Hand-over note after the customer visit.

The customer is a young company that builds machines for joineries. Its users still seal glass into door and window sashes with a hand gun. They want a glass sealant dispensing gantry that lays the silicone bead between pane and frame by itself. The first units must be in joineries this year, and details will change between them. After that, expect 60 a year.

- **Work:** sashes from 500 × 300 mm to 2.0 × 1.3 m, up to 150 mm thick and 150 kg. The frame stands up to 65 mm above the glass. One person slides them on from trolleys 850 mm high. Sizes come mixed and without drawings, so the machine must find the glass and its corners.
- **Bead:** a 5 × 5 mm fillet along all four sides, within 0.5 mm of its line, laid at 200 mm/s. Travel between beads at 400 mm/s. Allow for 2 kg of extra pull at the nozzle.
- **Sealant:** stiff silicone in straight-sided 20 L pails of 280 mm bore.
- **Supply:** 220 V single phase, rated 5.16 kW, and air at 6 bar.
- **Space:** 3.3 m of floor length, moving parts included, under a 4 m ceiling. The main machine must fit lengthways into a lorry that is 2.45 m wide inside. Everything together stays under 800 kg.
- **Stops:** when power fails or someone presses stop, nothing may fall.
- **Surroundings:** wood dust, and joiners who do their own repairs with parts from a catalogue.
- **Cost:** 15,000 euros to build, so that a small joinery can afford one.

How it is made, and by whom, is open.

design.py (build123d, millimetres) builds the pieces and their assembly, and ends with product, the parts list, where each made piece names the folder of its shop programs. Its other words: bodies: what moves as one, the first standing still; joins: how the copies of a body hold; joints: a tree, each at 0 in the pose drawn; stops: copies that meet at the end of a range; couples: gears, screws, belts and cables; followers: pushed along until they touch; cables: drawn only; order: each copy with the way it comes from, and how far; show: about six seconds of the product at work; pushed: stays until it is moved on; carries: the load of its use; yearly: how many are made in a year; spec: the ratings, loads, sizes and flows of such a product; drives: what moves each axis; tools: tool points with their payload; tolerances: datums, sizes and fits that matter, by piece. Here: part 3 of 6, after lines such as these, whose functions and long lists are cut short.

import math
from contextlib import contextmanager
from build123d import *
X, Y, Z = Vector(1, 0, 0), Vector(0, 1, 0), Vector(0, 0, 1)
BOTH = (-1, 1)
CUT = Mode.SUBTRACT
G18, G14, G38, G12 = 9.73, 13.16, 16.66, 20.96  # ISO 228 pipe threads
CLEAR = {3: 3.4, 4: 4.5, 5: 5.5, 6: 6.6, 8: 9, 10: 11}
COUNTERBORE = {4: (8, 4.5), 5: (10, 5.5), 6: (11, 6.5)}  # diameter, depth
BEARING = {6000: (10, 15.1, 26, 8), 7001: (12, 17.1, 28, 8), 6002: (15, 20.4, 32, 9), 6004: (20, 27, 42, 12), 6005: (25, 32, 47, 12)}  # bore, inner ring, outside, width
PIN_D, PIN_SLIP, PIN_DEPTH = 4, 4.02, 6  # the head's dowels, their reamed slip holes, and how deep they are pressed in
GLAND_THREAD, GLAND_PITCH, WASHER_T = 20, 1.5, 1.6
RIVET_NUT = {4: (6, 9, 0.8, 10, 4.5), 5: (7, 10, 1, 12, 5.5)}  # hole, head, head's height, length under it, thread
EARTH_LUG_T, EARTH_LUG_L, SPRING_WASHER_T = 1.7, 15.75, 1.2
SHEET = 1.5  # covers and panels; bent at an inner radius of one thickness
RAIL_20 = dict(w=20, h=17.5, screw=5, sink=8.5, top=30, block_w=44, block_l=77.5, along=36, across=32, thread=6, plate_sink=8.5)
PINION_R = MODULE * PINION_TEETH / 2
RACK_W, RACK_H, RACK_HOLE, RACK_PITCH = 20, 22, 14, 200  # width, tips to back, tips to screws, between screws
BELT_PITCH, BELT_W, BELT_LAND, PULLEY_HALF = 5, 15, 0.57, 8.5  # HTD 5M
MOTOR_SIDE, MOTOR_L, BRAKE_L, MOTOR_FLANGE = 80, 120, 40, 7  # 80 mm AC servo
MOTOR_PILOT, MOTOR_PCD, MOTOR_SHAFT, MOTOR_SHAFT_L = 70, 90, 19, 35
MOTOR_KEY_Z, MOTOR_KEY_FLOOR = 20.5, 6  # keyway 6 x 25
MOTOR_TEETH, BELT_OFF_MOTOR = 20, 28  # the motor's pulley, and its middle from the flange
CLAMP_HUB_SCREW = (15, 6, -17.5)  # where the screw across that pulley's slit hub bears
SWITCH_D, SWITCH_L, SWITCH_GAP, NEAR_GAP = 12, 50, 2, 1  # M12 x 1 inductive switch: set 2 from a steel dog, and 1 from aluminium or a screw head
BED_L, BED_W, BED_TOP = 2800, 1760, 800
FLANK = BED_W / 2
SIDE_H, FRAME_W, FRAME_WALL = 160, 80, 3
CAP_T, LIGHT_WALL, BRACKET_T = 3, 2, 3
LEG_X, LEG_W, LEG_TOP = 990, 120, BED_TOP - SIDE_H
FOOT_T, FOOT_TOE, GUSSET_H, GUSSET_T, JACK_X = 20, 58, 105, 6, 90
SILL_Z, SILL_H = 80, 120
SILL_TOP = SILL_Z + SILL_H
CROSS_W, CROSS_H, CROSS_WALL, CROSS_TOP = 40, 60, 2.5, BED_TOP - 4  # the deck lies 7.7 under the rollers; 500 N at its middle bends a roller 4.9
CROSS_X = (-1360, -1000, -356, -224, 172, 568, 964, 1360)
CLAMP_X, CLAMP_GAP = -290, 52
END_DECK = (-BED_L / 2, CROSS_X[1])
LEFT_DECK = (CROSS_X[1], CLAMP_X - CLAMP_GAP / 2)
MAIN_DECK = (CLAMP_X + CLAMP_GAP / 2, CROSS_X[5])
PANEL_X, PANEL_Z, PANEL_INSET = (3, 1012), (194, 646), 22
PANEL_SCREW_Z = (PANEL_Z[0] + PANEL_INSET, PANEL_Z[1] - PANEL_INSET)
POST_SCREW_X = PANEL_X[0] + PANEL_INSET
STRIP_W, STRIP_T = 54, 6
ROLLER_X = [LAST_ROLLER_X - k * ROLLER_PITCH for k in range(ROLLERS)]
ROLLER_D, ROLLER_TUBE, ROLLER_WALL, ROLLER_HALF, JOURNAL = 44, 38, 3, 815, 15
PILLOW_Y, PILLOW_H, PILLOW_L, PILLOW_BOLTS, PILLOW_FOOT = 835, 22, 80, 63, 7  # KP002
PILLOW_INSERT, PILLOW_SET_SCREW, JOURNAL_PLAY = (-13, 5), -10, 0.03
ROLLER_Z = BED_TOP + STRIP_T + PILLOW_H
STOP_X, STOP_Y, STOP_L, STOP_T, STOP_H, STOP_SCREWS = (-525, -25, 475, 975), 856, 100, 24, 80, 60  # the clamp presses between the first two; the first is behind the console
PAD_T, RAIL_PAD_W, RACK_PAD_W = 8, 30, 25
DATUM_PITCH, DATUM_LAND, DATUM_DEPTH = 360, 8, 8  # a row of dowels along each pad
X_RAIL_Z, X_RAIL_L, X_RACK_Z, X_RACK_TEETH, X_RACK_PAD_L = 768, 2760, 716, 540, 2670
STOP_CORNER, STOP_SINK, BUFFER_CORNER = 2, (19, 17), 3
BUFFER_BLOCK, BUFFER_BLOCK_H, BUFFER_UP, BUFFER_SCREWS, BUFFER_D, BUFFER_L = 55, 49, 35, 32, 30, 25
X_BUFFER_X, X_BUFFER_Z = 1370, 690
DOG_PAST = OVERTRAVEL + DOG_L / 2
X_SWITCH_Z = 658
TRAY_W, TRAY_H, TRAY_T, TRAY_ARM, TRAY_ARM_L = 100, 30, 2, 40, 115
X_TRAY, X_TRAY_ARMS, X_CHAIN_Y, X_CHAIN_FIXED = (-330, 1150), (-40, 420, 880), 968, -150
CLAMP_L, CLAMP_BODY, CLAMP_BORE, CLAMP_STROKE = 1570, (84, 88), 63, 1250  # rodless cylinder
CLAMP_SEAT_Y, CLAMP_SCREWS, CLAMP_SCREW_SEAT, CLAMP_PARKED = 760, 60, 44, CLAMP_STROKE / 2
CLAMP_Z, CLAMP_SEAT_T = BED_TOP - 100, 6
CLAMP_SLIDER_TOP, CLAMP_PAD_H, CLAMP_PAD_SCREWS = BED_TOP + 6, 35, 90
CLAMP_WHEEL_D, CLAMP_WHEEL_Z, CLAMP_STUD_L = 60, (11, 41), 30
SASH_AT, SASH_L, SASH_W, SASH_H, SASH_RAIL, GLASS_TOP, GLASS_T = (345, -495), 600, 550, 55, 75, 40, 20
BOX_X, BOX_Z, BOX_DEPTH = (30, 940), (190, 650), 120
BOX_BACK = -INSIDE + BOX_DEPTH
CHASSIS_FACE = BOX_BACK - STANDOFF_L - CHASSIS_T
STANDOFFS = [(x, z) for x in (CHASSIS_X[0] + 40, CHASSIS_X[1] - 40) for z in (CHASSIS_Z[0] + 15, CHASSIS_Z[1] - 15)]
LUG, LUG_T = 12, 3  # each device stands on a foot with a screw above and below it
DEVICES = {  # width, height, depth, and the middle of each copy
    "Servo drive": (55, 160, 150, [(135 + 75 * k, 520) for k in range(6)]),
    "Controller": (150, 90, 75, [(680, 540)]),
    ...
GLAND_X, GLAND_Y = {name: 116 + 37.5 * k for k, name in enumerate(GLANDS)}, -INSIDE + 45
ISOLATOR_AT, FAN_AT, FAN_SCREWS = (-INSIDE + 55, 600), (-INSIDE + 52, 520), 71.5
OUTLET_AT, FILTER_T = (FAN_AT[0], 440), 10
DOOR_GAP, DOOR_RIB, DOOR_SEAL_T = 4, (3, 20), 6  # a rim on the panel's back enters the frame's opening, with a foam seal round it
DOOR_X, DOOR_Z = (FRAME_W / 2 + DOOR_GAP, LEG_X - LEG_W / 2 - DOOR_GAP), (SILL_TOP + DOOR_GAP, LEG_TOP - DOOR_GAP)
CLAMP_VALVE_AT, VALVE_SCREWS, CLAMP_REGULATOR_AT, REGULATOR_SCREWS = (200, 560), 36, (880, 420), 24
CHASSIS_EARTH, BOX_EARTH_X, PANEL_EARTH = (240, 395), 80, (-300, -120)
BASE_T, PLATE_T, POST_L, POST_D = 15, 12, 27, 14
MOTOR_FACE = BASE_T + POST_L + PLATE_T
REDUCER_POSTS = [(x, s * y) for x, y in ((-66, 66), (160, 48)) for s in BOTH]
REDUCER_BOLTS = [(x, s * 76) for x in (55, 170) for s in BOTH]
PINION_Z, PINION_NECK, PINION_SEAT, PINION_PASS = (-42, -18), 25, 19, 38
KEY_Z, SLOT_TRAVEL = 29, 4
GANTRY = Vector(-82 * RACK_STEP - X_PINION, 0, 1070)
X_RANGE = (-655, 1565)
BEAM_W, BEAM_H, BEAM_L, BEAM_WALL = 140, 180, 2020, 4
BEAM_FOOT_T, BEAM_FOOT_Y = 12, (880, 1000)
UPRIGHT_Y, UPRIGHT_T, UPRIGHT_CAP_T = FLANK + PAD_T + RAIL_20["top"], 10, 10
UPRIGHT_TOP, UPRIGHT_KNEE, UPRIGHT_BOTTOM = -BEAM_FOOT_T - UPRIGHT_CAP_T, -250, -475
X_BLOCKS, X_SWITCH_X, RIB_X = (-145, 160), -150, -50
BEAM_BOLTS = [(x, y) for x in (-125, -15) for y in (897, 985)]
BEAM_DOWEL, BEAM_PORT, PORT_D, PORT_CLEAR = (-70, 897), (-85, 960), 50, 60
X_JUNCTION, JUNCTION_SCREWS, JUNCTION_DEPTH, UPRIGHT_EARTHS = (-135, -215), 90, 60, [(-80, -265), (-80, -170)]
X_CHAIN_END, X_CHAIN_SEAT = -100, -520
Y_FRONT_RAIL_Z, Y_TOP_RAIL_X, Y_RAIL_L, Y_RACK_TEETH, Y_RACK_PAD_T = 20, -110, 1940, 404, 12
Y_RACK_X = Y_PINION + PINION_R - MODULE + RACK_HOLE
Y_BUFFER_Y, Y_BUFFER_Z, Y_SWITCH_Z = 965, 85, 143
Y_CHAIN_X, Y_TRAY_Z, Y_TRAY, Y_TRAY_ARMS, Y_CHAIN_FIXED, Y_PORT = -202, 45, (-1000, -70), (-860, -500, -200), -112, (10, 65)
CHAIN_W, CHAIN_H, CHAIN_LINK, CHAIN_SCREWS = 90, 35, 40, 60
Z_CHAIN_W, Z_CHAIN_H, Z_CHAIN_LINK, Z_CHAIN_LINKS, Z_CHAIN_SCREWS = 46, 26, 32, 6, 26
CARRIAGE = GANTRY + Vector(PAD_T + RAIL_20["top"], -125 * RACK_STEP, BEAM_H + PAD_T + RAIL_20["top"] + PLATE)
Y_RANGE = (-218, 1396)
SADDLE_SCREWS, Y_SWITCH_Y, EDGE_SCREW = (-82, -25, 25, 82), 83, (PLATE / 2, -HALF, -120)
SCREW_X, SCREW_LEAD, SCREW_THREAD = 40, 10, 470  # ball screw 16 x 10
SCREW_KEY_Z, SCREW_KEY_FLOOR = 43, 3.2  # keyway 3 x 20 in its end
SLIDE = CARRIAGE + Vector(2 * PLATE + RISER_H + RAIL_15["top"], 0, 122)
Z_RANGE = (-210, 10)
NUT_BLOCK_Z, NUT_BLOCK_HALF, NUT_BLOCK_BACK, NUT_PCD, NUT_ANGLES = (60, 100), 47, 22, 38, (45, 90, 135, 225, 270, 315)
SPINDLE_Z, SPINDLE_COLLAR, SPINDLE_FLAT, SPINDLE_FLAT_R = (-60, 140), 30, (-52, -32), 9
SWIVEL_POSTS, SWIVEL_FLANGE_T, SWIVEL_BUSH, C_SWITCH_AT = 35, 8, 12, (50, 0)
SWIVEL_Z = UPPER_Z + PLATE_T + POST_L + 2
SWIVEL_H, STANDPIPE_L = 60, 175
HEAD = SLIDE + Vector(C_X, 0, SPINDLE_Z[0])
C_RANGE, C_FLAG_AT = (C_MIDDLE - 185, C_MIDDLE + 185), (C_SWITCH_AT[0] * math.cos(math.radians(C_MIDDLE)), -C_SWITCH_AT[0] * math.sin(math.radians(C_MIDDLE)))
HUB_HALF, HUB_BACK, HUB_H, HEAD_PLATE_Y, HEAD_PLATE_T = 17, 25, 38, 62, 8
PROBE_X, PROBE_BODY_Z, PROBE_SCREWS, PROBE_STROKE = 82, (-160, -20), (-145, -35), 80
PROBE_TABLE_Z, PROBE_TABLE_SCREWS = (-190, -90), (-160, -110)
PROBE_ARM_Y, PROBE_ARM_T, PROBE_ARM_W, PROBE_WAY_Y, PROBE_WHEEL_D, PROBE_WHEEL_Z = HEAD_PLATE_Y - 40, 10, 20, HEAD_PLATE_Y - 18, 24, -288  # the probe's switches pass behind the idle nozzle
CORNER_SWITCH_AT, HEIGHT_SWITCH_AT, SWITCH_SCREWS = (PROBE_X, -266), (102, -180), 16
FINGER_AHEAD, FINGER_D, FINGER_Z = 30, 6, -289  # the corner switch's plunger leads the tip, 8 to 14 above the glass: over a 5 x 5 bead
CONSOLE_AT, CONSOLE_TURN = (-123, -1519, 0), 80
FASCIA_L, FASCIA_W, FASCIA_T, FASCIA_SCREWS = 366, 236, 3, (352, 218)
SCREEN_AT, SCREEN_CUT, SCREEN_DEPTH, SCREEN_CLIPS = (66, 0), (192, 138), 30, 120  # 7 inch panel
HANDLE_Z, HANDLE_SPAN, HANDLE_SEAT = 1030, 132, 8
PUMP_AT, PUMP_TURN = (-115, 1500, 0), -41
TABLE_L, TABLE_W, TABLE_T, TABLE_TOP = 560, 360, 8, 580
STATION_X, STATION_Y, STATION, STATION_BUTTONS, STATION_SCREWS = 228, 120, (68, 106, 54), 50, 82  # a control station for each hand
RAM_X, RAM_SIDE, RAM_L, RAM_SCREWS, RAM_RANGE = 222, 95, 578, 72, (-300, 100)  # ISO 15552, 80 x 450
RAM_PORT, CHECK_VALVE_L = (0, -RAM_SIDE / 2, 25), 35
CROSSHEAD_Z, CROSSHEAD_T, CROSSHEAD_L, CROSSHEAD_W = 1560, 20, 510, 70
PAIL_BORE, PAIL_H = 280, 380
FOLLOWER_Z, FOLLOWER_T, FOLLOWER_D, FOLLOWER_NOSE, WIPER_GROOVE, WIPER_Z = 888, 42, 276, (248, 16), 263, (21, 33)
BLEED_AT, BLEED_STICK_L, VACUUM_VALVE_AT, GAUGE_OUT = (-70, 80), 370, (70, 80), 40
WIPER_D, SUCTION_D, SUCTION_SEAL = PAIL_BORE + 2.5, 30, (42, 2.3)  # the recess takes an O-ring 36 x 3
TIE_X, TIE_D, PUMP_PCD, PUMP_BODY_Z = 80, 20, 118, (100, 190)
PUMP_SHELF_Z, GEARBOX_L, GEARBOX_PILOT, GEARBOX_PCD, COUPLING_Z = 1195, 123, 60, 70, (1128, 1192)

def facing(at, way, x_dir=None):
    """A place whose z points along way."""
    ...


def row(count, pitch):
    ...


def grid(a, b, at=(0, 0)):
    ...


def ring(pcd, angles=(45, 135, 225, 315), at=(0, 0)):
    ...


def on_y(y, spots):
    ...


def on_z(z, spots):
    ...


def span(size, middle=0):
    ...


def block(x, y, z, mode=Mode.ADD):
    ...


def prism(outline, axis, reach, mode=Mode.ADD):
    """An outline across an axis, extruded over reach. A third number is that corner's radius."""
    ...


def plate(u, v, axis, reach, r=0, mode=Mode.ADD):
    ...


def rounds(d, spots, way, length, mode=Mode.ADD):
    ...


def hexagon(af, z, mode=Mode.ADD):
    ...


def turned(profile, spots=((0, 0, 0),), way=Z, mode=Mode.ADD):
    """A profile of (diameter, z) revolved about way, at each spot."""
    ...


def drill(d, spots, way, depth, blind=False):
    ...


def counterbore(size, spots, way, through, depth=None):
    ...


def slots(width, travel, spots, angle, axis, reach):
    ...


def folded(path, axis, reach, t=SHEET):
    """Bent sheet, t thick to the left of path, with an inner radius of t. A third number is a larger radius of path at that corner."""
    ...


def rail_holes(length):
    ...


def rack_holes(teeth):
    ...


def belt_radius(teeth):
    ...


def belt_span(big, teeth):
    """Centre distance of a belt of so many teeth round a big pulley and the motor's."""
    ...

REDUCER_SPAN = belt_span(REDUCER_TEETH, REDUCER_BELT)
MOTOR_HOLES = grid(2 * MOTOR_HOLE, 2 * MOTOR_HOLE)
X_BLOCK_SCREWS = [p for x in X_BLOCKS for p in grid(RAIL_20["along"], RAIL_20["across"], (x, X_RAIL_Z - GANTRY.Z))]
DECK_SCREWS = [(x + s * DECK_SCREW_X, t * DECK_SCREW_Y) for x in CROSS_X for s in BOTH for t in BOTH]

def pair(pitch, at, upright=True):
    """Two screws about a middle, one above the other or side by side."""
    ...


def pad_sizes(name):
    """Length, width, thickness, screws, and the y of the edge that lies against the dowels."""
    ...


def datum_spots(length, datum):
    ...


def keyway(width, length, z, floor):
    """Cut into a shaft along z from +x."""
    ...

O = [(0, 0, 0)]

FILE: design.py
def make_belt(big, teeth):
    """Round a pulley at the origin and the motor's on +x."""
    r1, r2, c = belt_radius(big), belt_radius(MOTOR_TEETH), belt_span(big, teeth)
    a = math.asin((r1 - r2) / c)
    wrap, run, half = r1 * (math.pi / 2 + a), c * math.cos(a), teeth * BELT_PITCH / 2

    def at(s, h):  # s along the pitch line from -x, h outside it
        s = (s + half) % (2 * half) - half
        side, s = math.copysign(1, s), abs(s)
        t = math.pi - s / r1 if s < wrap else math.pi / 2 - a if s < wrap + run else (half - s) / r2
        if s < wrap + run:
            along = max(s - wrap, 0)
            return (r1 + h) * math.cos(t) + along * math.cos(a), side * ((r1 + h) * math.sin(t) - along * math.sin(a))
        return c + (r2 + h) * math.cos(t), side * (r2 + h) * math.sin(t)

    tooth = ((-1.5, 0.05 - BELT_LAND), (-0.7, -2.4), (0.7, -2.4), (1.5, 0.05 - BELT_LAND))
    with BuildPart() as belt:
        with BuildSketch(Plane.XY.offset(-BELT_W / 2)):
            with BuildLine():
                ThreePointArc(at(-wrap, 1.2), at(0, 1.2), at(wrap, 1.2))
                ThreePointArc(at(wrap + run, 1.2), at(half, 1.2), at(-wrap - run, 1.2))
                for s in BOTH:
                    Line(at(s * wrap, 1.2), at(s * (wrap + run), 1.2))
            make_face()
        extrude(amount=BELT_W, dir=Z)
        prism([at(k * BELT_PITCH + u, h) for k in range(teeth) for u, h in tooth], "z", span(BELT_W), CUT)
    return belt.part


def make_ball_screw():
    """Its shoulder on the fixed bearings is z = 0."""
    end = -SCREW_THREAD
    with BuildPart() as screw:
        turned([(0, end - 12), (10, end - 12), (10, end - 9.1), (9.6, end - 9.1), (9.6, end - 8), (10, end - 8), (10, end), (14.5, end), (16, end + 1), (16, 0), (12, 0), (12, 28), (10, 28), (10, 57), (0, 57)])
        keyway(3, 20, SCREW_KEY_Z, SCREW_KEY_FLOOR)
    return screw.part


def make_ball_nut():
    with BuildPart() as nut:
        turned([(16.1, -47), (28, -47), (28, 0), (48, 0), (48, 10), (16.1, 10)])
        for s in BOTH:
            block((s * 20, s * 30), span(50), (0, 10), CUT)
        drill(CLEAR[5], on_z(0, ring(NUT_PCD, NUT_ANGLES)), Z, 10)
    return nut.part


def make_pillow_block():
    """Its axis is z and its foot lies toward -y."""
    with BuildPart() as housing:
        plate(span(PILLOW_L), span(16), "y", (-PILLOW_H, PILLOW_FOOT - PILLOW_H), 6)
        prism([(-25, PILLOW_FOOT - PILLOW_H), (25, PILLOW_FOOT - PILLOW_H), (19, 0), (-19, 0)], "z", span(12))
        turned([(22.1, -6), (33, -6), (33, -8), (40, -8), (40, 8), (33, 8), (33, 6), (22.1, 6)])
        drill(22.1, [(0, 0, -8)], Z, 16)
        drill(7, [(s * PILLOW_BOLTS / 2, -PILLOW_H, 0) for s in BOTH], Y, PILLOW_FOOT)
    return housing.part


def make_pillow_insert():
    with BuildPart() as insert:
        turned([(JOURNAL, PILLOW_INSERT[0]), (22, PILLOW_INSERT[0]), (22, PILLOW_INSERT[1]), (JOURNAL, PILLOW_INSERT[1])])
        drill(4, [(0, 0, PILLOW_SET_SCREW)], Y, 12)
    return insert.part


def make_buffer():
    with BuildPart() as buffer:
        turned([(0, -15), (8, -15), (8, 0), (BUFFER_D, 0), (BUFFER_D, BUFFER_L - 5), (BUFFER_D - 8, BUFFER_L), (0, BUFFER_L)])
    return buffer.part


def make_chain_end(links, pitch, width, high, screws):
    """A cable chain's end bracket, with the links that never leave the straight."""
    with BuildPart() as chain:
        for s in BOTH:
            for k in range(links):
                plate((k * pitch + 0.5, (k + 1) * pitch - 0.5), (0, high), "y", (s * width / 2, s * (width / 2 - 2)), 0.3 * high)
                rounds(0.35 * high, [((k + 0.5) * pitch, s * width / 2, high / 2)], Y * s, 0.6)
            block((0, links * pitch), (s * (width / 2 - 1.5), s * (width / 2 - 4)), (0, high))
        block((0, pitch), span(width - 4), (0, 3))
        for k in range(1, links):
            for z in (0, high - 3):
                block(span(pitch / 2, (k + 0.5) * pitch), span(width - 4), (z, z + 3))
        drill(CLEAR[4], on_z(0, pair(screws, (pitch / 2, 0))), Z, 3)
    return chain.part


def make_device(width, high, deep):
    """A switchgear case on a foot, with a terminal ledge at each end."""
    with BuildPart() as case:
        block(span(width), span(high + 2 * LUG), (0, LUG_T))
        block(span(width), span(high), (0, 0.75 * deep))
        plate(span(width), span(0.7 * high), "z", (0, deep), 2)
        drill(CLEAR[4], on_z(0, pair(high + LUG, (0, 0))), Z, LUG_T)
    return case.part


def make_gland():
    with BuildPart() as gland:
        turned([(0, -12), (20, -12), (20, 0), (22, 0), (22, 20), (17, 26), (0, 26)])
        hexagon(24, (0, 5))
        drill(13, [(0, 0, -12)], Z, 38)
    return gland.part


def make_grommet(hole, bore, wall):
    """The wall's outer face is z = 0."""
    rim, barb, low = 2 * hole - bore, hole + 2, -wall - 2
    with BuildPart() as grommet:
        turned([(bore, low), (hole - 1, low), (barb, low + 1.5), (barb, -wall), (hole, -wall), (hole, 0), (rim, 0), (rim, 1), (rim - 2, 2), (bore, 2)])
    return grommet.part


def make_button(cap, high):
    with BuildPart() as button:
        turned([(0, -18), (22, -18), (22, 0), (29, 0), (29, 5), (22, 7), (22, high - 7 if cap > 22 else 7.5), (cap, high - 6 if cap > 22 else 8), (cap, high - 2), (cap - 6, high), (0, high)])
    return button.part


def make_contact_block():
    with BuildPart() as contacts:
        plate(span(30), span(40), "z", (0, 45), 3)
        drill(22, O, Z, 18)
    return contacts.part


def make_isolator_knob():
    with BuildPart() as knob:
        rounds(22, O, -Z, 16)
        plate(span(64), span(64), "z", (0, 8), 5)
        rounds(44, O, Z, 16)
        plate(span(12), span(50), "z", (0, 32), 4)
    return knob.part


def make_toggle_switch():
    with BuildPart() as switch:
        block(span(16), span(28), (-24, 0))
        turned([(0, 0), (12, 0), (12, 11), (4, 11), (6, 27), (0, 28)])
    return switch.part


def make_touchscreen():
    with BuildPart() as screen:
        plate(span(204), span(148), "z", (0, 5), 4)
        block(span(154), span(87), (4, 5), CUT)
        plate(span(SCREEN_CUT[0] - 0.2), span(SCREEN_CUT[1] - 0.2), "z", (-SCREEN_DEPTH, 0), 2)
        drill(4, on_z(-SCREEN_DEPTH, pair(SCREEN_CLIPS, (0, 0))), Z, 9)
    return screen.part


def make_screen_clip():
    """Screwed to the screen's back; its leg bears under the fascia."""
    edge, back = SCREEN_CUT[1] / 2 + 2, -SCREEN_DEPTH
    with BuildPart() as clip:
        folded([(edge, -FASCIA_T), (edge, back), (SCREEN_CLIPS / 2 - 7, back)], "x", span(40), 2)
        drill(CLEAR[4], [(0, SCREEN_CLIPS / 2, back)], -Z, 2)
    return clip.part


def make_handle():
    reach, out = HANDLE_SPAN / 2, 50
    with BuildPart() as handle:
        prism([(-reach - 12, 0), (-reach - 9, out, 20), (reach + 9, out, 20), (reach + 12, 0), (reach - 12, 0), (reach - 12, out - 16, 10), (12 - reach, out - 16, 10), (12 - reach, 0)], "y", span(22))
        turned([(0, 0), (CLEAR[5], 0), (CLEAR[5], HANDLE_SEAT), (10, HANDLE_SEAT), (10, out), (0, out)], on_z(0, pair(HANDLE_SPAN, (0, 0), False)), Z, CUT)
    return handle.part


def make_levelling_foot():
    with BuildPart() as foot:
        turned([(0, 0), (40, 0), (40, 5), (18, 7), (8, 7), (8, 53), (0, 53)])
        hexagon(14, (7, 13))
    return foot.part


def make_fan():
    with BuildPart() as fan:
        plate(span(80), span(80), "z", (0, 25), 4)
        drill(76, O, Z, 25)
        rounds(34, O, Z, 25)
        with PolarLocations(27, 4):
            Box(24, 3, 4, align=(Align.CENTER, Align.CENTER, Align.MIN))
        drill(4, on_z(0, grid(FAN_SCREWS, FAN_SCREWS)), Z, 25)
    return fan.part


def make_fan_filter():
    """The mat behind its louvres is left off"""
    with BuildPart() as grille:
        plate(span(84), span(84), "z", (0, FILTER_T), 4)
        block(span(62), span(64), (0, FILTER_T - 2), CUT)
        slots(6, 50, [(0, y) for y in row(6, 11)], 0, "z", (0, FILTER_T))
        drill(CLEAR[4], on_z(0, grid(FAN_SCREWS, FAN_SCREWS)), Z, FILTER_T)
    return grille.part


def make_door_seal():
    """Drawn free: the frame squeezes it by a third."""
    with BuildPart() as seal:
        plate(*[(a - DOOR_SEAL_T, b + DOOR_SEAL_T) for a, b in (DOOR_X, DOOR_Z)], "y", (DOOR_RIB[1] / 2, DOOR_RIB[1]), DOOR_SEAL_T)
        block(DOOR_X, (0, DOOR_RIB[1]), DOOR_Z, CUT)
    return seal.part


def make_control_station():
    width, length, high = STATION
    with BuildPart() as case:
        plate(span(width), span(length), "z", (0, high), 6)
        plate(span(STATION_SCREWS + LUG), span(20), "z", (0, LUG_T), 4)
        drill(22, on_z(high, pair(STATION_BUTTONS, (0, 0))), -Z, 20)
        drill(CLEAR[4], on_z(0, pair(STATION_SCREWS, (0, 0), False)), Z, LUG_T)
    return case.part


def make_check_valve():
    with BuildPart() as valve:
        turned([(0, -9), (G38, -9), (G38, 0), (22, 0), (22, CHECK_VALVE_L - 8), (14, CHECK_VALVE_L - 8), (14, CHECK_VALVE_L), (0, CHECK_VALVE_L)])
        hexagon(24, (0, 8))
    return valve.part


def make_bleed_plug():
    """A bleed stick: its tee stays above the rim of an empty pail."""
    with BuildPart() as stick:
        turned([(0, -FOLLOWER_T), (G14, -FOLLOWER_T), (G14, 0), (18, 0), (18, 6), (10, 6), (10, BLEED_STICK_L), (0, BLEED_STICK_L)])
        rounds(6, [(-25, 0, BLEED_STICK_L - 8)], X, 50)
    return stick.part


def make_air_valve():
    with BuildPart() as valve:
        block(span(22), span(56), (0, 18))
        drill(CLEAR[3], on_z(0, pair(VALVE_SCREWS, (0, 0))), Z, 18)
    return valve.part


def make_valve_coil():
    with BuildPart() as coil:
        plate(span(21), (28, 58), "z", (0, 34), 3)
    return coil.part


def make_regulator():
    with BuildPart() as regulator:
        plate(span(36), span(36), "z", (0, 30), 3)
        turned([(0, 30), (52, 30), (56, 34), (56, 56), (50, 56), (50, 54), (0, 54)])
        drill(4, on_z(0, pair(REGULATOR_SCREWS, (0, 0))), Z, 10)
    return regulator.part


def make_air_set():
    with BuildPart() as unit:
        plate(span(72), span(40), "z", (0, 3), 4)
        rounds(38, O, Z, 90)
        plate(span(44), span(44), "z", (90, 130), 4)
        rounds(30, [(0, 0, 130)], Z, 40)
        rounds(40, [(0, -22, 110)], -Y, 22)
        drill(CLEAR[5], on_z(0, pair(56, (0, 0), False)), Z, 3)
    return unit.part


def make_rodless_cylinder():
    (w, h), inner = CLAMP_BODY, CLAMP_L - 90
    with BuildPart() as barrel:
        plate(span(w), (0, h), "y", span(CLAMP_L), 2)
        drill(CLAMP_BORE + 0.1, [(0, -inner / 2, h / 2)], Y, inner)
        block(span(16.2), span(inner), (h / 2, h), CUT)
        counterbore(6, on_z(h, grid(CLAMP_SCREWS, 2 * CLAMP_SEAT_Y)), -Z, h, h - CLAMP_SCREW_SEAT)
    return barrel.part


def make_rodless_slider():
    h, top, length = CLAMP_BODY[1], CLAMP_SLIDER_TOP - CLAMP_Z, 220
    with BuildPart() as slider:
        rounds(CLAMP_BORE, [(0, -length / 2, h / 2)], Y, length)
        block(span(16), span(length - 40), (h / 2, top))
        block(span(CLAMP_GAP - 6), span(length), (h + 0.1, top))
        drill(6, on_z(top, pair(CLAMP_PAD_SCREWS, (0, 0))), -Z, 14)
    return slider.part


def make_clamp_stud():
    low, high = CLAMP_WHEEL_Z
    with BuildPart() as stud:
        turned([(0, -CLAMP_STUD_L), (16, -CLAMP_STUD_L), (16, 0), (32, 0), (32, low - 0.1), (20, low - 0.1), (20, high), (0, high)])
        hexagon(8, (high - 6, high), CUT)
    return stud.part


def make_clamp_wheel():
    d, (low, high) = CLAMP_WHEEL_D, CLAMP_WHEEL_Z
    with BuildPart() as wheel:
        turned([(20.1, low), (d - 3, low), (d, low + 1.5), (d, high - 1.5), (d - 3, high), (20.1, high)])
    return wheel.part


def make_probe_slide():
    with BuildPart() as body:
        block(span(40), (PROBE_WAY_Y, HEAD_PLATE_Y), PROBE_BODY_Z)
        block(span(24), (PROBE_WAY_Y + 6, HEAD_PLATE_Y), (PROBE_BODY_Z[1], PROBE_BODY_Z[1] + 16))  # its end lock, which holds the lifted probe without air
        prism([(x, PROBE_WAY_Y + y) for x, y in ((-8.1, 0), (8.1, 0), (12.1, 5.1), (-12.1, 5.1))], "z", PROBE_BODY_Z, CUT)
        drill(4, [(0, HEAD_PLATE_Y, z) for z in PROBE_SCREWS], -Y, 10)
    return body.part

def make_probe_table():
    face = PROBE_ARM_Y + PROBE_ARM_T
    with BuildPart() as table:
        block(span(36), (face, PROBE_WAY_Y - 0.1), PROBE_TABLE_Z)
        prism([(x, PROBE_WAY_Y + y) for x, y in ((-7.9, -0.1), (7.9, -0.1), (11.9, 5), (-11.9, 5))], "z", (PROBE_BODY_Z[0], PROBE_TABLE_Z[1] - 10))
        drill(4, [(0, face, z) for z in PROBE_TABLE_SCREWS], Y, 8)
    return table.part


def make_height_switch():
    with BuildPart() as switch:
        plate(span(20), span(26), "z", (0, 10), 2)
        plate(span(14), (-18, -12), "z", (1, 9), 1.5)
        drill(CLEAR[3], on_z(0, pair(SWITCH_SCREWS, (0, 0))), Z, 10)
    return switch.part


def make_corner_switch():
    """Its plunger points along z."""
    foot, reach = (0, FINGER_Z - CORNER_SWITCH_AT[1], 0), PROBE_ARM_Y + FINGER_AHEAD
    with BuildPart() as switch:
        plate(span(20), (foot[1] - 5, 13), "z", (0, 10), 2)
        turned([(0, 0), (9, 0), (9, reach - 18), (FINGER_D, reach - 18), (FINGER_D, reach - 1), (FINGER_D - 2, reach), (0, reach)], [foot])
        drill(CLEAR[3], on_z(0, pair(SWITCH_SCREWS, (0, 0))), Z, 10)
    return switch.part


def make_sealant_valve():
    """G1/4 spigot below, G1/4 inlet toward -y, air cylinder on top."""
    with BuildPart() as valve:
        plate(span(34), span(22), "z", (0, 42), 2)
        rounds(G14, O, -Z, 9)
        rounds(22, [(0, 0, 42)], Z, 18)
        drill(7, [(0, 0, -9)], Z, 33)
        drill(G14, [(0, -11, 20)], Y, 10)
    return valve.part


def make_hose_end(thread, af, length, bore):
    """A crimped end: male thread below z = 0, hexagon, ferrule."""
    with BuildPart() as end:
        turned([(0, -0.6 * thread), (thread, -0.6 * thread), (thread, 0), (0.7 * af, 0), (0.7 * af, 0.5 * length), (0.9 * af, 0.5 * length), (0.9 * af, length), (0, length)])
        hexagon(af, (0, 0.45 * af))
        drill(bore, [(0, 0, -thread)], Z, length + thread)
    return end.part


def make_hose_elbow(thread, af, length, bore):
    """The same with a right angle: the hose leaves along +y, af above the seat."""
    with BuildPart() as elbow:
        rounds(thread, O, -Z, 0.6 * thread)
        plate(span(af), span(af), "z", (0, 1.55 * af), 2)
        rounds(0.9 * af, [(0, 0, af)], Y, length)
        drill(bore, [(0, 0, -thread)], Z, thread + af + bore / 2)
        drill(bore - 0.5, [(0, 0, af)], Y, length)
    return elbow.part


def make_swivel_body():
    with BuildPart() as body:
        plate(span(40), span(2 * SWIVEL_POSTS + 24), "z", (0, SWIVEL_FLANGE_T), 8)
        rounds(40, O, Z, SWIVEL_H)
        drill(SWIVEL_BUSH, on_z(0, pair(2 * SWIVEL_POSTS, (0, 0))), Z, SWIVEL_FLANGE_T)
        drill(16.1, O, Z, 36.1)
        drill(10, O, Z, SWIVEL_H)
        drill(G38, [(0, 0, SWIVEL_H)], -Z, 12)
    return body.part


def make_swivel_rotor():
    with BuildPart() as rotor:
        turned([(0, -11), (G14, -11), (G14, 0), (16, 0), (16, SWIVEL_Z + 36 - SPINDLE_Z[1]), (0, SWIVEL_Z + 36 - SPINDLE_Z[1])])
        hexagon(22, (0, 12))
        drill(8, [(0, 0, -11)], Z, 100)
    return rotor.part


def make_hose_union():
    with BuildPart() as union:
        hexagon(32, (0, 57))
        drill(11, O, Z, 57)
        drill(G38, O, Z, 12)
        drill(G12, [(0, 0, 57)], -Z, 15)
    return union.part


def make_ram_cylinder():
    with BuildPart() as barrel:
        plate(span(RAM_SIDE - 6), span(RAM_SIDE - 6), "z", (0, RAM_L - 50), 22)
        for end in ((0, 50), (RAM_L - 50, RAM_L)):
            plate(span(RAM_SIDE), span(RAM_SIDE), "z", end, 6)
        rounds(45, [(0, 0, RAM_L)], Z, 30)
        drill(25.1, [(0, 0, 60)], Z, RAM_L)
        drill(10, on_z(0, grid(RAM_SCREWS, RAM_SCREWS)), Z, 18)
        drill(G38, [RAM_PORT], Y, 12)
    return barrel.part


def make_ram_rod():
    top = CROSSHEAD_Z - TABLE_TOP
    with BuildPart() as rod:
        turned([(0, top - RAM_L), (25, top - RAM_L), (25, top), (20, top), (20, top + 40), (0, top + 40)])
    return rod.part


def make_wiper():
    """Drawn free: the pail squeezes it by 13%."""
    low, high = WIPER_Z
    with BuildPart() as wiper:
        turned([(WIPER_GROOVE, low), (FOLLOWER_D, low), (WIPER_D, low + 4), (WIPER_D, high - 4), (FOLLOWER_D, high), (WIPER_GROOVE, high)])
    return wiper.part


def make_pail():
    d, h = PAIL_BORE, PAIL_H
    with BuildPart() as pail:
        turned([(0, 0), (d + 4, 0), (d + 4, h - 60), (d + 14, h - 60), (d + 14, h - 56), (d + 4, h - 56), (d + 4, h - 10), (d + 16, h - 10), (d + 16, h), (d + 4, h), (d, h - 4), (d, 2), (0, 2)])
    return pail.part


def make_gear_pump():
    """Stands on its suction neck; G1/2 outlet toward -y."""
    low, high = PUMP_BODY_Z
    with BuildPart() as pump:
        turned([(0, 0), (PUMP_PCD + 16, 0), (PUMP_PCD + 16, 10), (44, 10), (44, low), (0, low)])
        plate(span(90), span(70), "z", PUMP_BODY_Z, 8)
        drill(CLEAR[6], on_z(0, ring(PUMP_PCD)), Z, 10)
        drill(SUCTION_D, O, Z, low + 25)
        drill(12, [(0, -35, low + 20)], Y, 30)
        drill(G12, [(0, -35, low + 20)], Y, 15)
        drill(14.1, [(0, 0, high)], -Z, 55)
        drill(G14, [(0, 35, high - 30)], -Y, 13)
    return pump.part


def make_pressure_gauge():
    with BuildPart() as gauge:
        turned([(0, -11), (G14, -11), (G14, 0), (14, 0), (14, 44), (50, 44), (50, 68), (45, 68), (45, 66), (0, 66)])
        hexagon(17, (0, 10))
    return gauge.part


def make_gauge_elbow():
    """Male below z = 0; the gauge's thread opens toward +y."""
    with BuildPart() as elbow:
        rounds(G14, O, -Z, 11)
        plate(span(19), (-9.5, 16), "z", (0, GAUGE_OUT + 10), 2)
        drill(5, [(0, 0, -11)], Z, GAUGE_OUT + 14)
        drill(G14, [(0, 16, GAUGE_OUT)], -Y, 16)
    return elbow.part


def make_coupling():
    with BuildPart() as coupling:
        length = COUPLING_Z[1] - COUPLING_Z[0]
        turned([(14, 0), (40, 0), (40, 28), (36, 28), (36, 36), (40, 36), (40, length), (20, length), (20, length / 2), (14, length / 2)])
    return coupling.part


def make_gearbox():
    with BuildPart() as case:
        turned([(0, -3), (GEARBOX_PILOT - 0.05, -3), (GEARBOX_PILOT - 0.05, 0), (82, 0), (82, GEARBOX_L - 30), (0, GEARBOX_L - 30)])
        plate(span(MOTOR_SIDE), span(MOTOR_SIDE), "z", (GEARBOX_L - 30, GEARBOX_L), 5)
        drill(20.1, [(0, 0, -3)], Z, GEARBOX_L)
        drill(40.1, [(0, 0, GEARBOX_L)], -Z, 50.1)
        drill(MOTOR_PILOT + 0.05, [(0, 0, GEARBOX_L)], -Z, 4)
        drill(6, on_z(0, ring(GEARBOX_PCD)), Z, 10)
        drill(6, on_z(GEARBOX_L, MOTOR_HOLES), -Z, 14)
    return case.part


def make_gearbox_input():
    floor = GEARBOX_L - MOTOR_SHAFT_L - 2
    with BuildPart() as hub:
        turned([(0, GEARBOX_L - 50), (40, GEARBOX_L - 50), (40, GEARBOX_L - 6), (MOTOR_SHAFT, GEARBOX_L - 6), (MOTOR_SHAFT, floor), (0, floor)])
        block(span(6.04), (0, 12.4), (floor, GEARBOX_L), CUT)
    return hub.part


def make_sash():
    with BuildPart() as sash:
        block(span(SASH_L), span(SASH_W), (0, SASH_H))
        chamfer(sash.edges().group_by(Axis.Z)[-1], 4)
        block(span(SASH_L - 2 * SASH_RAIL), span(SASH_W - 2 * SASH_RAIL), (0, SASH_H), CUT)
        block(span(SASH_L - 2 * SASH_RAIL + 24), span(SASH_W - 2 * SASH_RAIL + 24), (0, GLASS_TOP), CUT)
    return sash.part


def make_glass():
    with BuildPart() as glass:
        block(span(SASH_L - 2 * SASH_RAIL + 23), span(SASH_W - 2 * SASH_RAIL + 23), (GLASS_TOP - GLASS_T, GLASS_TOP))
    return glass.part


# ================================================================ layout, in the order of assembly
# Set screws, and the screws of all that moves, go in with thread locker; pipe threads with thread sealant. Neither is drawn
PLACES, BODIES, JOINS, STEPS = {}, {"bed": []}, [], [[]]
HERE = Location()


def at(x=0, y=0, z=0, turn=(0, 0, 0)):
    return Location((x, y, z), turn)


class Frame:
    """The datum of a sub-assembly, and the body that it moves with."""

    def __init__(self, body, place):
        self.body, self.place = body, place

    def on(self, place=HERE, body=None):
        return Frame(body or self.body, self.place * place)

    def point(self, p):
        return (self.place * Location(Vector(p))).position

    def way(self, v):
        return self.point(v) - self.place.position

    def via(self, x, y, z, way):
        """A place that a cable passes, and its heading there."""
        return [self.body, list(self.point((x, y, z))), list(self.way(Vector(way).normalized()))]

    def copy(self, piece, place=HERE, body=None):
        PLACES.setdefault(piece, []).append(self.place * place)
        name = f"{piece}-{len(PLACES[piece])}"
        BODIES.setdefault(body or self.body, []).append(name)
        return name

    def step(self, names, way, travel):
        STEPS[-1].append({"put": names, "from": list(self.way(way)), "travel": travel})
        return names

    def put(self, piece, places=HERE, way=Z, travel=200, **joins):
        """Fits copies from that side, and joins each to what is named."""
        names = [self.copy(piece, p) for p in (places if isinstance(places, list) else [places])]
        for kind, others in joins.items():
            JOINS.extend([name, other, kind] for name in names for other in ([others] if isinstance(others, str) else others))
        self.step(names, way, travel)
        return names if isinstance(places, list) else names[0]

    def screw(self, piece, spots, way, travel=None):
        """Screws whose heads bear at spots, driven along way."""
        return self.put(piece, [facing(p, -way) for p in spots], -way, travel or float(piece.rpartition("x")[2]) + 2)

    def nut(self, piece, spots, way, travel=20):
        return self.put(piece, [facing(p, way) for p in spots], way, travel)

    def unit(self, parts, place, way, travel):
        """The parts of one bought unit, each with its body."""
        return self.step([self.copy(piece, place, body) for piece, body in parts], way, travel)

    def bearing(self, size, z, way, travel, shaft_body, seat_copy=None):
        outer, inner = self.unit([(f"Bearing {size} outer", None), (f"Bearing {size} inner", shaft_body)], at(z=z), way, travel)
        if seat_copy:
            JOINS.append([outer, seat_copy, "press"])
        return outer, inner

    @contextmanager
    def bench(self, name, way, travel):
        """What is built aside, and then brought in as one."""
        STEPS.append([])
        yield
        steps = STEPS.pop()
        STEPS[-1].append({"group": name, "steps": steps})
        self.step(["@" + name], way, travel)


JOINTS, COUPLES = [], []


def joint(name, kind, frame, axis, moves=None, **more):
    JOINTS.append({"name": name, "type": kind, "on": frame.body, "moves": moves or name, "at": list(frame.place.position), "axis": list(frame.way(axis)), **more})


def guide(frame, name, size, length, blocks, body, riser=0):
    """A profile rail along the frame's x with its blocks, screwed down in every hole."""
    frame.put(name)
    frame.screw("Cap screw M4x40" if riser else "Cap screw M5x16", [(x, 0, size["h"] - size["sink"]) for x in rail_holes(length)], -Z)
    for x in sorted(blocks):
        frame.on(body=body).put(name.replace("rail", "block"), at(x), X, length / 2 - x + size["block_l"])


def rack(frame, name, teeth):
    copy = frame.put(name)
    frame.screw("Cap screw M5x20", [(x, 0, RACK_W - 7) for x in rack_holes(teeth)], -Z)
    return copy


def buffer_stop(frame):
    frame.put("Buffer block")
    frame.screw("Cap screw M6x50", on_z(BUFFER_BLOCK_H - COUNTERBORE[6][1], pair(BUFFER_SCREWS, (0, 0))), -Z)
    frame.put("Buffer", facing((-BUFFER_BLOCK / 2, 0, BUFFER_UP), -X), -X, 18)


def switch(frame, nut_z):
    """An inductive switch whose face is the frame's z = 0, and its lock nut."""
    frame.put("Inductive switch", travel=SWITCH_L)
    frame.nut("Thin nut M12x1", [(0, 0, nut_z)], Z, SWITCH_L - nut_z + 2)


def device(frame, name, high):
    frame.put(name, travel=60 if name == "Junction box" else 200)
    frame.screw("Cap screw M4x8", on_z(LUG_T, pair(high + LUG, (0, 0))), -Z)


def air_valve(frame, body="Air valve", coil="Valve coil", coils=(0,)):
    frame.step([frame.copy(body), *(frame.copy(coil, at(turn=(0, 0, a))) for a in coils)], Z, 60)
    frame.screw("Cap screw M3x25", on_z(18, pair(VALVE_SCREWS, (0, 0))), -Z)


def chain_end(frame, thick, way=Z):
    """Bolted through a tray or bracket."""
    spots = pair(CHAIN_SCREWS, (CHAIN_LINK / 2, 0))
    frame.put("Chain end", way=way, travel=40)
    frame.screw("Button screw M4x10", on_z(3, spots), -Z)
    frame.nut("Nut M4", on_z(-thick, spots), -Z, 8)


def z_chain_end(frame):
    frame.put("Z chain end", travel=40)
    frame.screw("Button screw M4x8", on_z(3, pair(Z_CHAIN_SCREWS, (Z_CHAIN_LINK / 2, 0))), -Z)


def rivet_nuts(frame, size, spots, tube):
    frame.put(f"Rivet nut M{size}", [at(x, y) for x, y in spots], travel=15, crimp=tube)


def grommet(frame, piece, wall):
    frame.put(piece, travel=25, snap=wall)


def earth(frame, stud=False):
    """An earth wire's lug, on a welded stud or under a screw of its own. Gives the wire's end."""
    seat_z = 1 if stud else 0
    top = seat_z + EARTH_LUG_T + SPRING_WASHER_T
    frame.put("Earth lug", at(z=seat_z), travel=12)
    frame.put("Spring washer M5", at(z=seat_z + EARTH_LUG_T), travel=12)
    if stud:
        frame.nut("Nut M5", [(0, 0, top)], Z, 12)
    else:
        frame.screw("Cap screw M5x10", [(0, 0, top)], -Z)
    return frame.via(EARTH_LUG_L - 3, 0, seat_z + 2.5, -X)


def gland(frame, thick):
    frame.put("Cable gland", travel=20)
    frame.nut("Gland nut", [(0, 0, -thick)], -Z)


def regulator(frame, thick, screw):
    """Screwed on from behind a wall."""
    frame.put("Regulator", travel=80)
    frame.screw(screw, on_z(-thick, pair(REGULATOR_SCREWS, (0, 0))), Z)


def dowels(frame, spots, way, seat_copy, depth=PIN_DEPTH):
    """Pressed into a face that looks along way."""
    return frame.put("Dowel 4x12", [facing(Vector(p) - way * depth, way) for p in spots], way, 15, press=seat_copy)


def datum_dowels(pads):
    """Each rail or rack is pushed against a row of these while its screws are tightened."""
    for frame, copy in pads:
        length, width, thick, holes, datum = pad_sizes(copy)
        dowels(frame, on_z(thick, datum_spots(length, datum)), Z, copy, DATUM_DEPTH)


def motor(frame, name, case="Servo motor", travel=50):
    """A motor with its pulley, on a frame whose z runs along its shaft. Gives case, shaft and pulley."""
    joint(name, "hinge", frame, Z)
    with frame.bench(name, -Z, travel):
        stator, rotor = frame.unit([(case, None), (case + " shaft", name)], HERE, Z, 100)
        shaft = frame.on(at(z=BELT_OFF_MOTOR, turn=(0, 0, -90)), name)
        pulley = shaft.put("Motor pulley", travel=40, clamp=rotor)
        shaft.screw("Cap screw M5x16", [CLAMP_HUB_SCREW], -Y)
    return stator, rotor, pulley


def slotted_motor_screws(frame):
    frame.screw("Cap screw M6x25", on_z(-MOTOR_FLANGE, MOTOR_HOLES), Z)
    frame.nut("Nut M6", on_z(PLATE_T, MOTOR_HOLES), Z, 8)


def belt(frame, piece, follows, drive, driver, follower):
    copy = frame.copy(piece)
    STEPS[-1].append({"put": [copy], "in_place": "wound"})
    COUPLES.append({"follows": follows, "drive": drive, "between": [driver, follower], "belt": copy})


def reducer(frame, name, axis, ratio, rack_copy, base_piece, screw, sockets):
    """Motor, 5 to 1 belt and pinion on two plates. Gives the motor's case and shaft, and its frame."""
    pinion, belt_z = name + " pinion", MOTOR_FACE - BELT_OFF_MOTOR
    turning, motor_frame = frame.on(body=pinion), frame.on(facing((REDUCER_SPAN, 0, MOTOR_FACE), -Z, sockets))
    joint(pinion, "hinge", frame, Z)
    with frame.bench(name + " reducer", Z, 200):
        base = frame.put(base_piece)
        inner = frame.bearing(6004, 0, -Z, 20, pinion, base)[1]
        shaft = turning.put("Pinion shaft", way=-Z, travel=70, press=inner)
        turning.put("Key 6x6x25", at(MOTOR_KEY_FLOOR, 0, KEY_Z), X, 20)
        wheel = turning.put("Reducer pulley", at(z=belt_z), travel=60)
        turning.screw("Set screw M4x12", [(0, PINION_SEAT / 2 + 12, belt_z + 12.75)], -Y)
        frame.put("Post", [at(x, y, BASE_T) for x, y in REDUCER_POSTS], travel=40)
        frame.screw("Cap screw M6x20", on_z(COUNTERBORE[6][1], REDUCER_POSTS), Z)
        COUPLES.append({"follows": pinion, "drive": axis, "ratio": ratio, "between": [shaft, rack_copy]})
        with frame.bench(name + " lid", Z, 60):
            lid = frame.put("Reducer lid", at(z=BASE_T + POST_L))
            JOINS.append([frame.bearing(6002, MOTOR_FACE - BEARING[6002][3], Z, 20, pinion, lid)[1], shaft, "press"])
            stator, rotor, pulley = motor(motor_frame, name + " rotor")
            slotted_motor_screws(motor_frame)
            belt(frame.on(at(z=belt_z)), "Reducer belt", name + " rotor", pinion, pulley, wheel)
        frame.screw("Cap screw M6x25", on_z(MOTOR_FACE, REDUCER_POSTS), -Z)
        turning.put("Circlip 15", at(z=MOTOR_FACE), travel=10, snap=shaft)
    frame.nut("Washer M6", on_z(BASE_T, REDUCER_BOLTS), Z)
    frame.screw(screw, on_z(BASE_T + WASHER_T, REDUCER_BOLTS), -Z)
    return [stator, rotor], motor_frame


def flank(frame, side, x, y, z):
    """A frame on a long side: z points outward, y up."""
    return frame.on(facing((x, side * y, z), Y * side, X * -side))


bed = Frame("bed", HERE)
gantry = Frame("gantry", Location(GANTRY))
carriage = Frame("carriage", Location(CARRIAGE))
slide = Frame("slide", Location(SLIDE))
head = Frame("head", Location(HEAD))
# Console and pump stand on the floor by themselves, tied to the bed only by cables and hoses; they are listed with its body
console = Frame("bed", Location(CONSOLE_AT, (0, 0, CONSOLE_TURN)))
pump = Frame("bed", Location(PUMP_AT, (0, 0, PUMP_TURN)))
ram = pump.on(body="ram")
# The ranges are the controller's. Buffers stand 7 to 11 beyond those of X and Y. The axes run unguarded.
joint("x", "slide", bed.on(at(GANTRY.X, 0, X_RAIL_Z)), X, "gantry", range=X_RANGE)
joint("y", "slide", carriage.on(body="gantry"), Y, "carriage", range=Y_RANGE)
joint("z", "slide", slide.on(body="carriage"), Z, "slide", range=Z_RANGE)
joint("c", "hinge", head.on(body="slide"), Z, "head", range=C_RANGE)
DEGREES_A_MM = math.degrees(1 / PINION_R)

# ---------------------------------------------------------------- the bed's frame, MIG welded
LEGS, SILLS, SIDE_BEAMS, POSTS, X_RACKS, EARTH, X_PADS = {}, {}, {}, {}, {}, {}, []
for side in BOTH:
    for end in BOTH:
        corner = bed.on(at(end * LEG_X, side * (FLANK - FRAME_W / 2)))
        toe = corner.on(at(turn=(0, 0, 90 - 90 * end)))
        foot = toe.put("Foot plate")
        LEGS[side, end] = corner.put("Leg", at(turn=(0, 0, 90 + 90 * side)), weld=foot)
        toe.put("Foot gusset", [at(LEG_W / 2, s * (FRAME_W / 2 - 9), FOOT_T) for s in BOTH], X, weld=[foot, LEGS[side, end]])
    half = bed.on(at(turn=(0, 0, 90 + 90 * side)))
    SILLS[side] = half.put("Sill", at(0, FRAME_W / 2 - FLANK, SILL_Z), -Y, weld=[LEGS[side, e] for e in BOTH])
    POSTS[side] = half.put("Middle post", at(0, FRAME_W / 2 - FLANK, SILL_TOP), weld=SILLS[side])
    SIDE_BEAMS[side] = half.put("Side beam", at(0, -FLANK, BED_TOP), weld=[POSTS[side], *(LEGS[side, e] for e in BOTH)])
    for end in BOTH:
        half.put("Side beam cap", at(end * (BED_L - CAP_T) / 2, FRAME_W / 2 - FLANK, BED_TOP - SIDE_H / 2), X * end, weld=SIDE_BEAMS[side])
for end in BOTH:
    bed.put("End rail", at(end * (LEG_X + (LEG_W - FRAME_W) / 2), 0, SILL_TOP), weld=[LEGS[s, end] for s in BOTH])
electrics, box_earth = bed.on(at(0, BOX_BACK)), bed.on(at(BOX_EARTH_X, GLAND_Y, BOX_Z[0] + SHEET, (0, 0, -90)))
with bed.bench("electrics box", Y, 200):
    box = electrics.put("Electrics box")
    electrics.put("Standoff M5x12", [facing(p, -Y) for p in on_y(0, STANDOFFS)], Y, 20, press=box)
    electrics.put("Clinch nut M3", [facing(p, -Y) for p in on_y(-SHEET, pair(VALVE_SCREWS, CLAMP_VALVE_AT))], -Y, 10, press=box)
    box_earth.put("Weld stud M5x10", travel=20, weld=box)
JOINS += [[box, other, "weld"] for other in (POSTS[-1], LEGS[-1, 1], SILLS[-1])]
members = bed.put("Cross member", [at(x, 0, CROSS_TOP) for x in CROSS_X], weld=SIDE_BEAMS.values())
bed.put("Clamp seat", [at(CLAMP_X, s * CLAMP_SEAT_Y, CLAMP_Z) for s in BOTH], -Z, weld=members[2:4])
for side in BOTH:
    bed.put("Edge strip", at(0, side * FLANK, BED_TOP + STRIP_T / 2, (90 + 90 * side, 0, 0)), weld=SIDE_BEAMS[side])
    for name, z, turn in (("X rail pad", X_RAIL_Z, 180), ("X rack pad", X_RACK_Z, 0)):
        line = flank(bed, side, 0, FLANK, z).on(at(turn=(0, 0, turn)))
        X_PADS.append((line, line.put(name, weld=SIDE_BEAMS[side])))
    for end in BOTH:
        flank(bed, side, end * X_BUFFER_X, FLANK, X_BUFFER_Z).put("Buffer pad", weld=SIDE_BEAMS[side])
    for way, end in zip(BOTH, X_RANGE):
        flank(bed, side, round(GANTRY.X + X_SWITCH_X + end + way * DOG_PAST), FLANK, X_SWITCH_Z).put("Switch dog", weld=SIDE_BEAMS[side])
arms = bed.put("Tray arm", [at(x, FLANK, SILL_TOP - 6) for x in X_TRAY_ARMS], Y, weld=SILLS[1])
x_tray = bed.on(at(0, X_CHAIN_Y, SILL_TOP - 6))
x_tray.put("X chain tray", weld=arms)
datum_dowels(X_PADS)
for side in BOTH:
    jacks = [(e * (LEG_X + JACK_X), side * (FLANK - FRAME_W / 2)) for e in BOTH]
    bed.nut("Nut M16", on_z(FOOT_T, jacks), Z, 150)
    bed.screw("Levelling screw M16x60", on_z(60, jacks), -Z, 150)
    for end in BOTH:
        rivet_nuts(flank(bed, side, end * LEG_X, FLANK, 0), 5, [(0, z) for z in PANEL_SCREW_Z], LEGS[side, end])
    rivet_nuts(flank(bed, side, 0, FLANK, 0), 5, [(s * POST_SCREW_X, z) for s in BOTH for z in PANEL_SCREW_Z], POSTS[side])
for member_x, member in zip(CROSS_X, members):
    rivet_nuts(bed.on(at(z=CROSS_TOP)), 4, [(x, y) for x, y in DECK_SCREWS if abs(x - member_x) < CROSS_W / 2], member)

# ---------------------------------------------------------------- electrics, clamp, deck and rollers
for x in GLAND_X.values():
    gland(bed.on(facing((x, GLAND_Y, BOX_Z[0]), -Z)), SHEET)
clamp_regulator = bed.on(facing((CLAMP_REGULATOR_AT[0], BOX_BACK, CLAMP_REGULATOR_AT[1]), Y, -X))
regulator(clamp_regulator, SHEET, "Cap screw M4x10")
bed.put("Electrics chassis", at(0, CHASSIS_FACE), -Y, 400)
bed.screw("Cap screw M5x12", on_y(CHASSIS_FACE, STANDOFFS), Y)
EARTH["box"] = earth(box_earth, True)
EARTH["chassis"] = earth(bed.on(facing((CHASSIS_EARTH[0], CHASSIS_FACE, CHASSIS_EARTH[1]), -Y, -Z)))
for name, (width, high, deep, places) in DEVICES.items():
    for x, z in places:
        device(bed.on(facing((x, CHASSIS_FACE, z), -Y)), name, high)
isolator = bed.on(facing((BOX_X[1], *ISOLATOR_AT), X))
isolator.put("Isolator knob", travel=30)
isolator.put("Isolator switch", facing((0, 0, -SHEET), -Z), -Z, 20)
bed.put("Fan", facing((BOX_X[0] + SHEET, *FAN_AT), X), X, 12)
for side, x, spot, screw in ((-1, BOX_X[0], FAN_AT, "Cap screw M4x20"), (1, BOX_X[1], OUTLET_AT, "Cap screw M4x16")):
    vent = bed.on(facing((x, *spot), X * side))
    vent.put("Fan filter", travel=20)
    vent.screw(screw, on_z(FILTER_T, grid(FAN_SCREWS, FAN_SCREWS)), -Z)
vent.nut("Nut M4", on_z(-SHEET, grid(FAN_SCREWS, FAN_SCREWS)), -Z)
clamp_valve = bed.on(facing((CLAMP_VALVE_AT[0], BOX_BACK, CLAMP_VALVE_AT[1]), Y, -X))
air_valve(clamp_valve, "Clamp valve", "Clamp valve coil", (0, 180))
clamp = bed.on(at(CLAMP_X, 0, CLAMP_Z))
CLAMP_DRIVE = clamp.step([clamp.copy("Rodless cylinder"), clamp.copy("Rodless slider", at(0, CLAMP_PARKED), "clamp")], Z, 200)
clamp.screw("Cap screw M6x50", on_z(CLAMP_SCREW_SEAT, grid(CLAMP_SCREWS, 2 * CLAMP_SEAT_Y)), -Z, 110)
decking = bed.on(at(z=CROSS_TOP + RIVET_NUT[4][2]))
decking.put("End deck", at(sum(END_DECK) / 2))
decking.put("Left deck", at(sum(LEFT_DECK) / 2))
decking.put("Main deck", at(sum(MAIN_DECK) / 2))
decking.put("Main deck", at((MAIN_DECK[1] + BED_L / 2) / 2, turn=(0, 0, 180)))
decking.screw("Button screw M4x12", on_z(SHEET, DECK_SCREWS), -Z)
pusher = Frame("clamp", at(CLAMP_X, CLAMP_PARKED, CLAMP_SLIDER_TOP))
pusher.put("Clamp pad")
pusher.screw("Cap screw M6x40", on_z(CLAMP_PAD_H - COUNTERBORE[6][1], pair(CLAMP_PAD_SCREWS, (0, 0))), -Z)
pusher.unit([("Clamp stud", None), ("Clamp wheel", "clamp wheel")], at(z=CLAMP_PAD_H), Z, 40)
joint("clamp", "slide", pusher.on(body="bed"), -Y, range=(0, CLAMP_STROKE))
joint("clamp wheel", "hinge", pusher.on(at(z=CLAMP_PAD_H + sum(CLAMP_WHEEL_Z) / 2)), Z)
for k, x in enumerate(ROLLER_X, 1):
    roller = Frame(f"roller {k}", at(x, 0, ROLLER_Z))
    joint(roller.body, "hinge", roller.on(body="bed"), Y)
    with bed.bench(roller.body, Z, 200):
        tube = roller.put("Roller tube", facing((0, 0, 0), Y))
        for s in BOTH:
            flank(roller, s, 0, ROLLER_HALF, 0).put("Roller stub", travel=20, weld=tube)
        roller.put("Roller sleeve", facing((0, 0, 0), Y), Y, 2 * ROLLER_HALF + 40, glue=tube)
        for s in BOTH:
            pillow = flank(roller, s, 0, PILLOW_Y, 0)
            pillow.unit([("Pillow block", "bed"), ("Pillow block insert", None)], HERE, Z, 30)
            pillow.screw("Set screw M4x4", [(0, (JOURNAL - JOURNAL_PLAY) / 2 + 4, PILLOW_SET_SCREW)], -Y, 20)
bed.screw("Button screw M5x12", [(x + u, y, BED_TOP + STRIP_T + PILLOW_FOOT) for x in ROLLER_X for u, y in grid(PILLOW_BOLTS, 2 * PILLOW_Y)], -Z)
bed.put("Edge stop", [at(x, -STOP_Y, BED_TOP + STRIP_T) for x in STOP_X])
stop_seats, stop_screws = bed.on(at(z=BED_TOP + STRIP_T + STOP_H - STOP_SINK[1])), [p for x in STOP_X for p in pair(STOP_SCREWS, (x, -STOP_Y), False)]
stop_seats.nut("Large washer M6", on_z(0, stop_screws), Z)
stop_seats.screw("Cap screw M6x70", on_z(WASHER_T, stop_screws), -Z, 90)
for side in BOTH:
    for end in BOTH:
        panel = flank(bed, side, end * sum(PANEL_X) / 2, FLANK + RIVET_NUT[5][2], sum(PANEL_Z) / 2)
        if (side, end) == (-1, 1):  # it shuts the electrics box
            with panel.bench("electrics panel", Z, 30):
                door, stud = panel.put("Side panel", at(turn=(-90, 0, 0))), panel.on(facing((*PANEL_EARTH, 0), -Z, -Y))
                stud.put("Weld stud M5x10", travel=20, weld=door)
                rim = bed.on(at(0, -FLANK - RIVET_NUT[5][2]))
                rim.put("Door rail", [at(sum(DOOR_X) / 2, 0, z - s * DOOR_RIB[0] / 2) for s, z in zip(BOTH, DOOR_Z)], Y, weld=door)
                rim.put("Door stile", [at(x - s * DOOR_RIB[0] / 2, 0, sum(DOOR_Z) / 2, (0, 90, 0)) for s, x in zip(BOTH, DOOR_X)], Y, weld=door)
                rim.put("Door seal", way=Y, travel=20, glue=[f"Door {bar}-{k}" for bar in ("rail", "stile") for k in (1, 2)])
                EARTH["panel"] = earth(stud, True)
        else:
            panel.put("Side panel", at(turn=(-90, 0, 0)), travel=20)
        panel.screw("Button screw M5x16", on_z(SHEET, grid(PANEL_X[1] - PANEL_X[0] - 2 * PANEL_INSET, PANEL_Z[1] - PANEL_Z[0] - 2 * PANEL_INSET)), -Z)
    guide(flank(bed, side, 0, FLANK + PAD_T, X_RAIL_Z), "X rail", RAIL_20, X_RAIL_L, [-side * (GANTRY.X + x) for x in X_BLOCKS], "gantry")
    X_RACKS[side] = rack(flank(bed, side, 0, FLANK + PAD_T, X_RACK_Z), "X rack", X_RACK_TEETH)
    for end in BOTH:
        buffer_stop(bed.on(facing((end * X_BUFFER_X, side * (FLANK + PAD_T), X_BUFFER_Z), Y * side, X * end)))
chain_end(x_tray.on(at(X_CHAIN_FIXED, 0, TRAY_T)), TRAY_T)

# ---------------------------------------------------------------- gantry
X_DRIVES, X_MOTORS, UPRIGHTS = {}, {}, {}
for side, name in zip(BOTH, ("front", "rear")):
    cheek = UPRIGHTS[side] = gantry.on(at(0, side * UPRIGHT_Y))
    with cheek.bench(name + " upright", Y * side, 200):
        plate_copy = cheek.put(name.capitalize() + " upright")
        cap = cheek.put("Upright cap", at(0, 0, UPRIGHT_TOP + UPRIGHT_CAP_T / 2, (90 - 90 * side, 0, 0)), weld=plate_copy)
        cheek.put("Upright rib", at(RIB_X, side * UPRIGHT_T, UPRIGHT_TOP, (0, 0, 90 - 90 * side)), Y * side, weld=[plate_copy, cap])
        if side > 0:
            cheek.put("X chain bracket", at(X_CHAIN_END, 0, X_CHAIN_SEAT), -Z, weld=plate_copy)
            studs = [cheek.on(facing(p, Y, Z)) for p in on_y(UPRIGHT_T, UPRIGHT_EARTHS)]
            for stud in studs:
                stud.put("Weld stud M5x10", travel=20, weld=plate_copy)
    cheek.screw("Cap screw M5x10", on_y(side * (UPRIGHT_T - COUNTERBORE[5][1]), X_BLOCK_SCREWS), Y * -side)
y_tray = gantry.on(at(Y_CHAIN_X, 0, Y_TRAY_Z, (0, 0, 90)))
y_front = gantry.on(facing((0, 0, Y_FRONT_RAIL_Z), X, Y))
y_top = gantry.on(facing((Y_TOP_RAIL_X, 0, BEAM_H), Z, Y))
y_rack = gantry.on(facing((Y_RACK_X, 0, BEAM_H), Z, -Y))

with gantry.bench("beam", Z, 200):
    beam, feet = gantry.put("Beam"), {}
    for side in BOTH:
        gantry.put("Beam cap", at(0, side * (BEAM_L - CAP_T) / 2), Y * side, weld=beam)
        feet[side] = gantry.put("Beam foot", at(0, side * UPRIGHT_Y, -BEAM_FOOT_T / 2, (90 - 90 * side, 0, 0)), -Z, weld=beam)
        gantry.on(facing((0, side * Y_BUFFER_Y, Y_BUFFER_Z), X, Y)).put("Buffer pad", weld=beam)
    y_pads = [(line, line.put(name, weld=beam)) for line, name in ((y_front, "Y rail pad"), (y_top, "Y rail pad"), (y_rack, "Y rack pad"))]
    gantry.put("Switch dog", [facing((0, round(CARRIAGE.Y + Y_SWITCH_Y + end + way * DOG_PAST), Y_SWITCH_Z), X) for way, end in zip(BOTH, Y_RANGE)], X, weld=beam)
    arms = gantry.put("Tray arm", [at(-BEAM_W, y, Y_TRAY_Z, (0, 0, 90)) for y in Y_TRAY_ARMS], -X, weld=beam)
    y_tray.put("Y chain tray", weld=arms)
    datum_dowels(y_pads)
    for side in BOTH:
        gantry.put("Dowel 10x20", at(BEAM_DOWEL[0], side * BEAM_DOWEL[1], UPRIGHT_TOP + 1), -Z, 30, press=feet[side])
        grommet(gantry.on(facing((BEAM_PORT[0], side * BEAM_PORT[1], 0), -Z)), "Port grommet", beam)
    grommet(gantry.on(facing((-BEAM_W, *Y_PORT), -X)), "Port grommet", beam)
beam_bolts = [(x, s * y) for s in BOTH for x, y in BEAM_BOLTS]
gantry.nut("Washer M8", on_z(UPRIGHT_TOP, beam_bolts), -Z, 150)
gantry.screw("Cap screw M8x20", on_z(UPRIGHT_TOP - WASHER_T, beam_bolts), Z, 150)
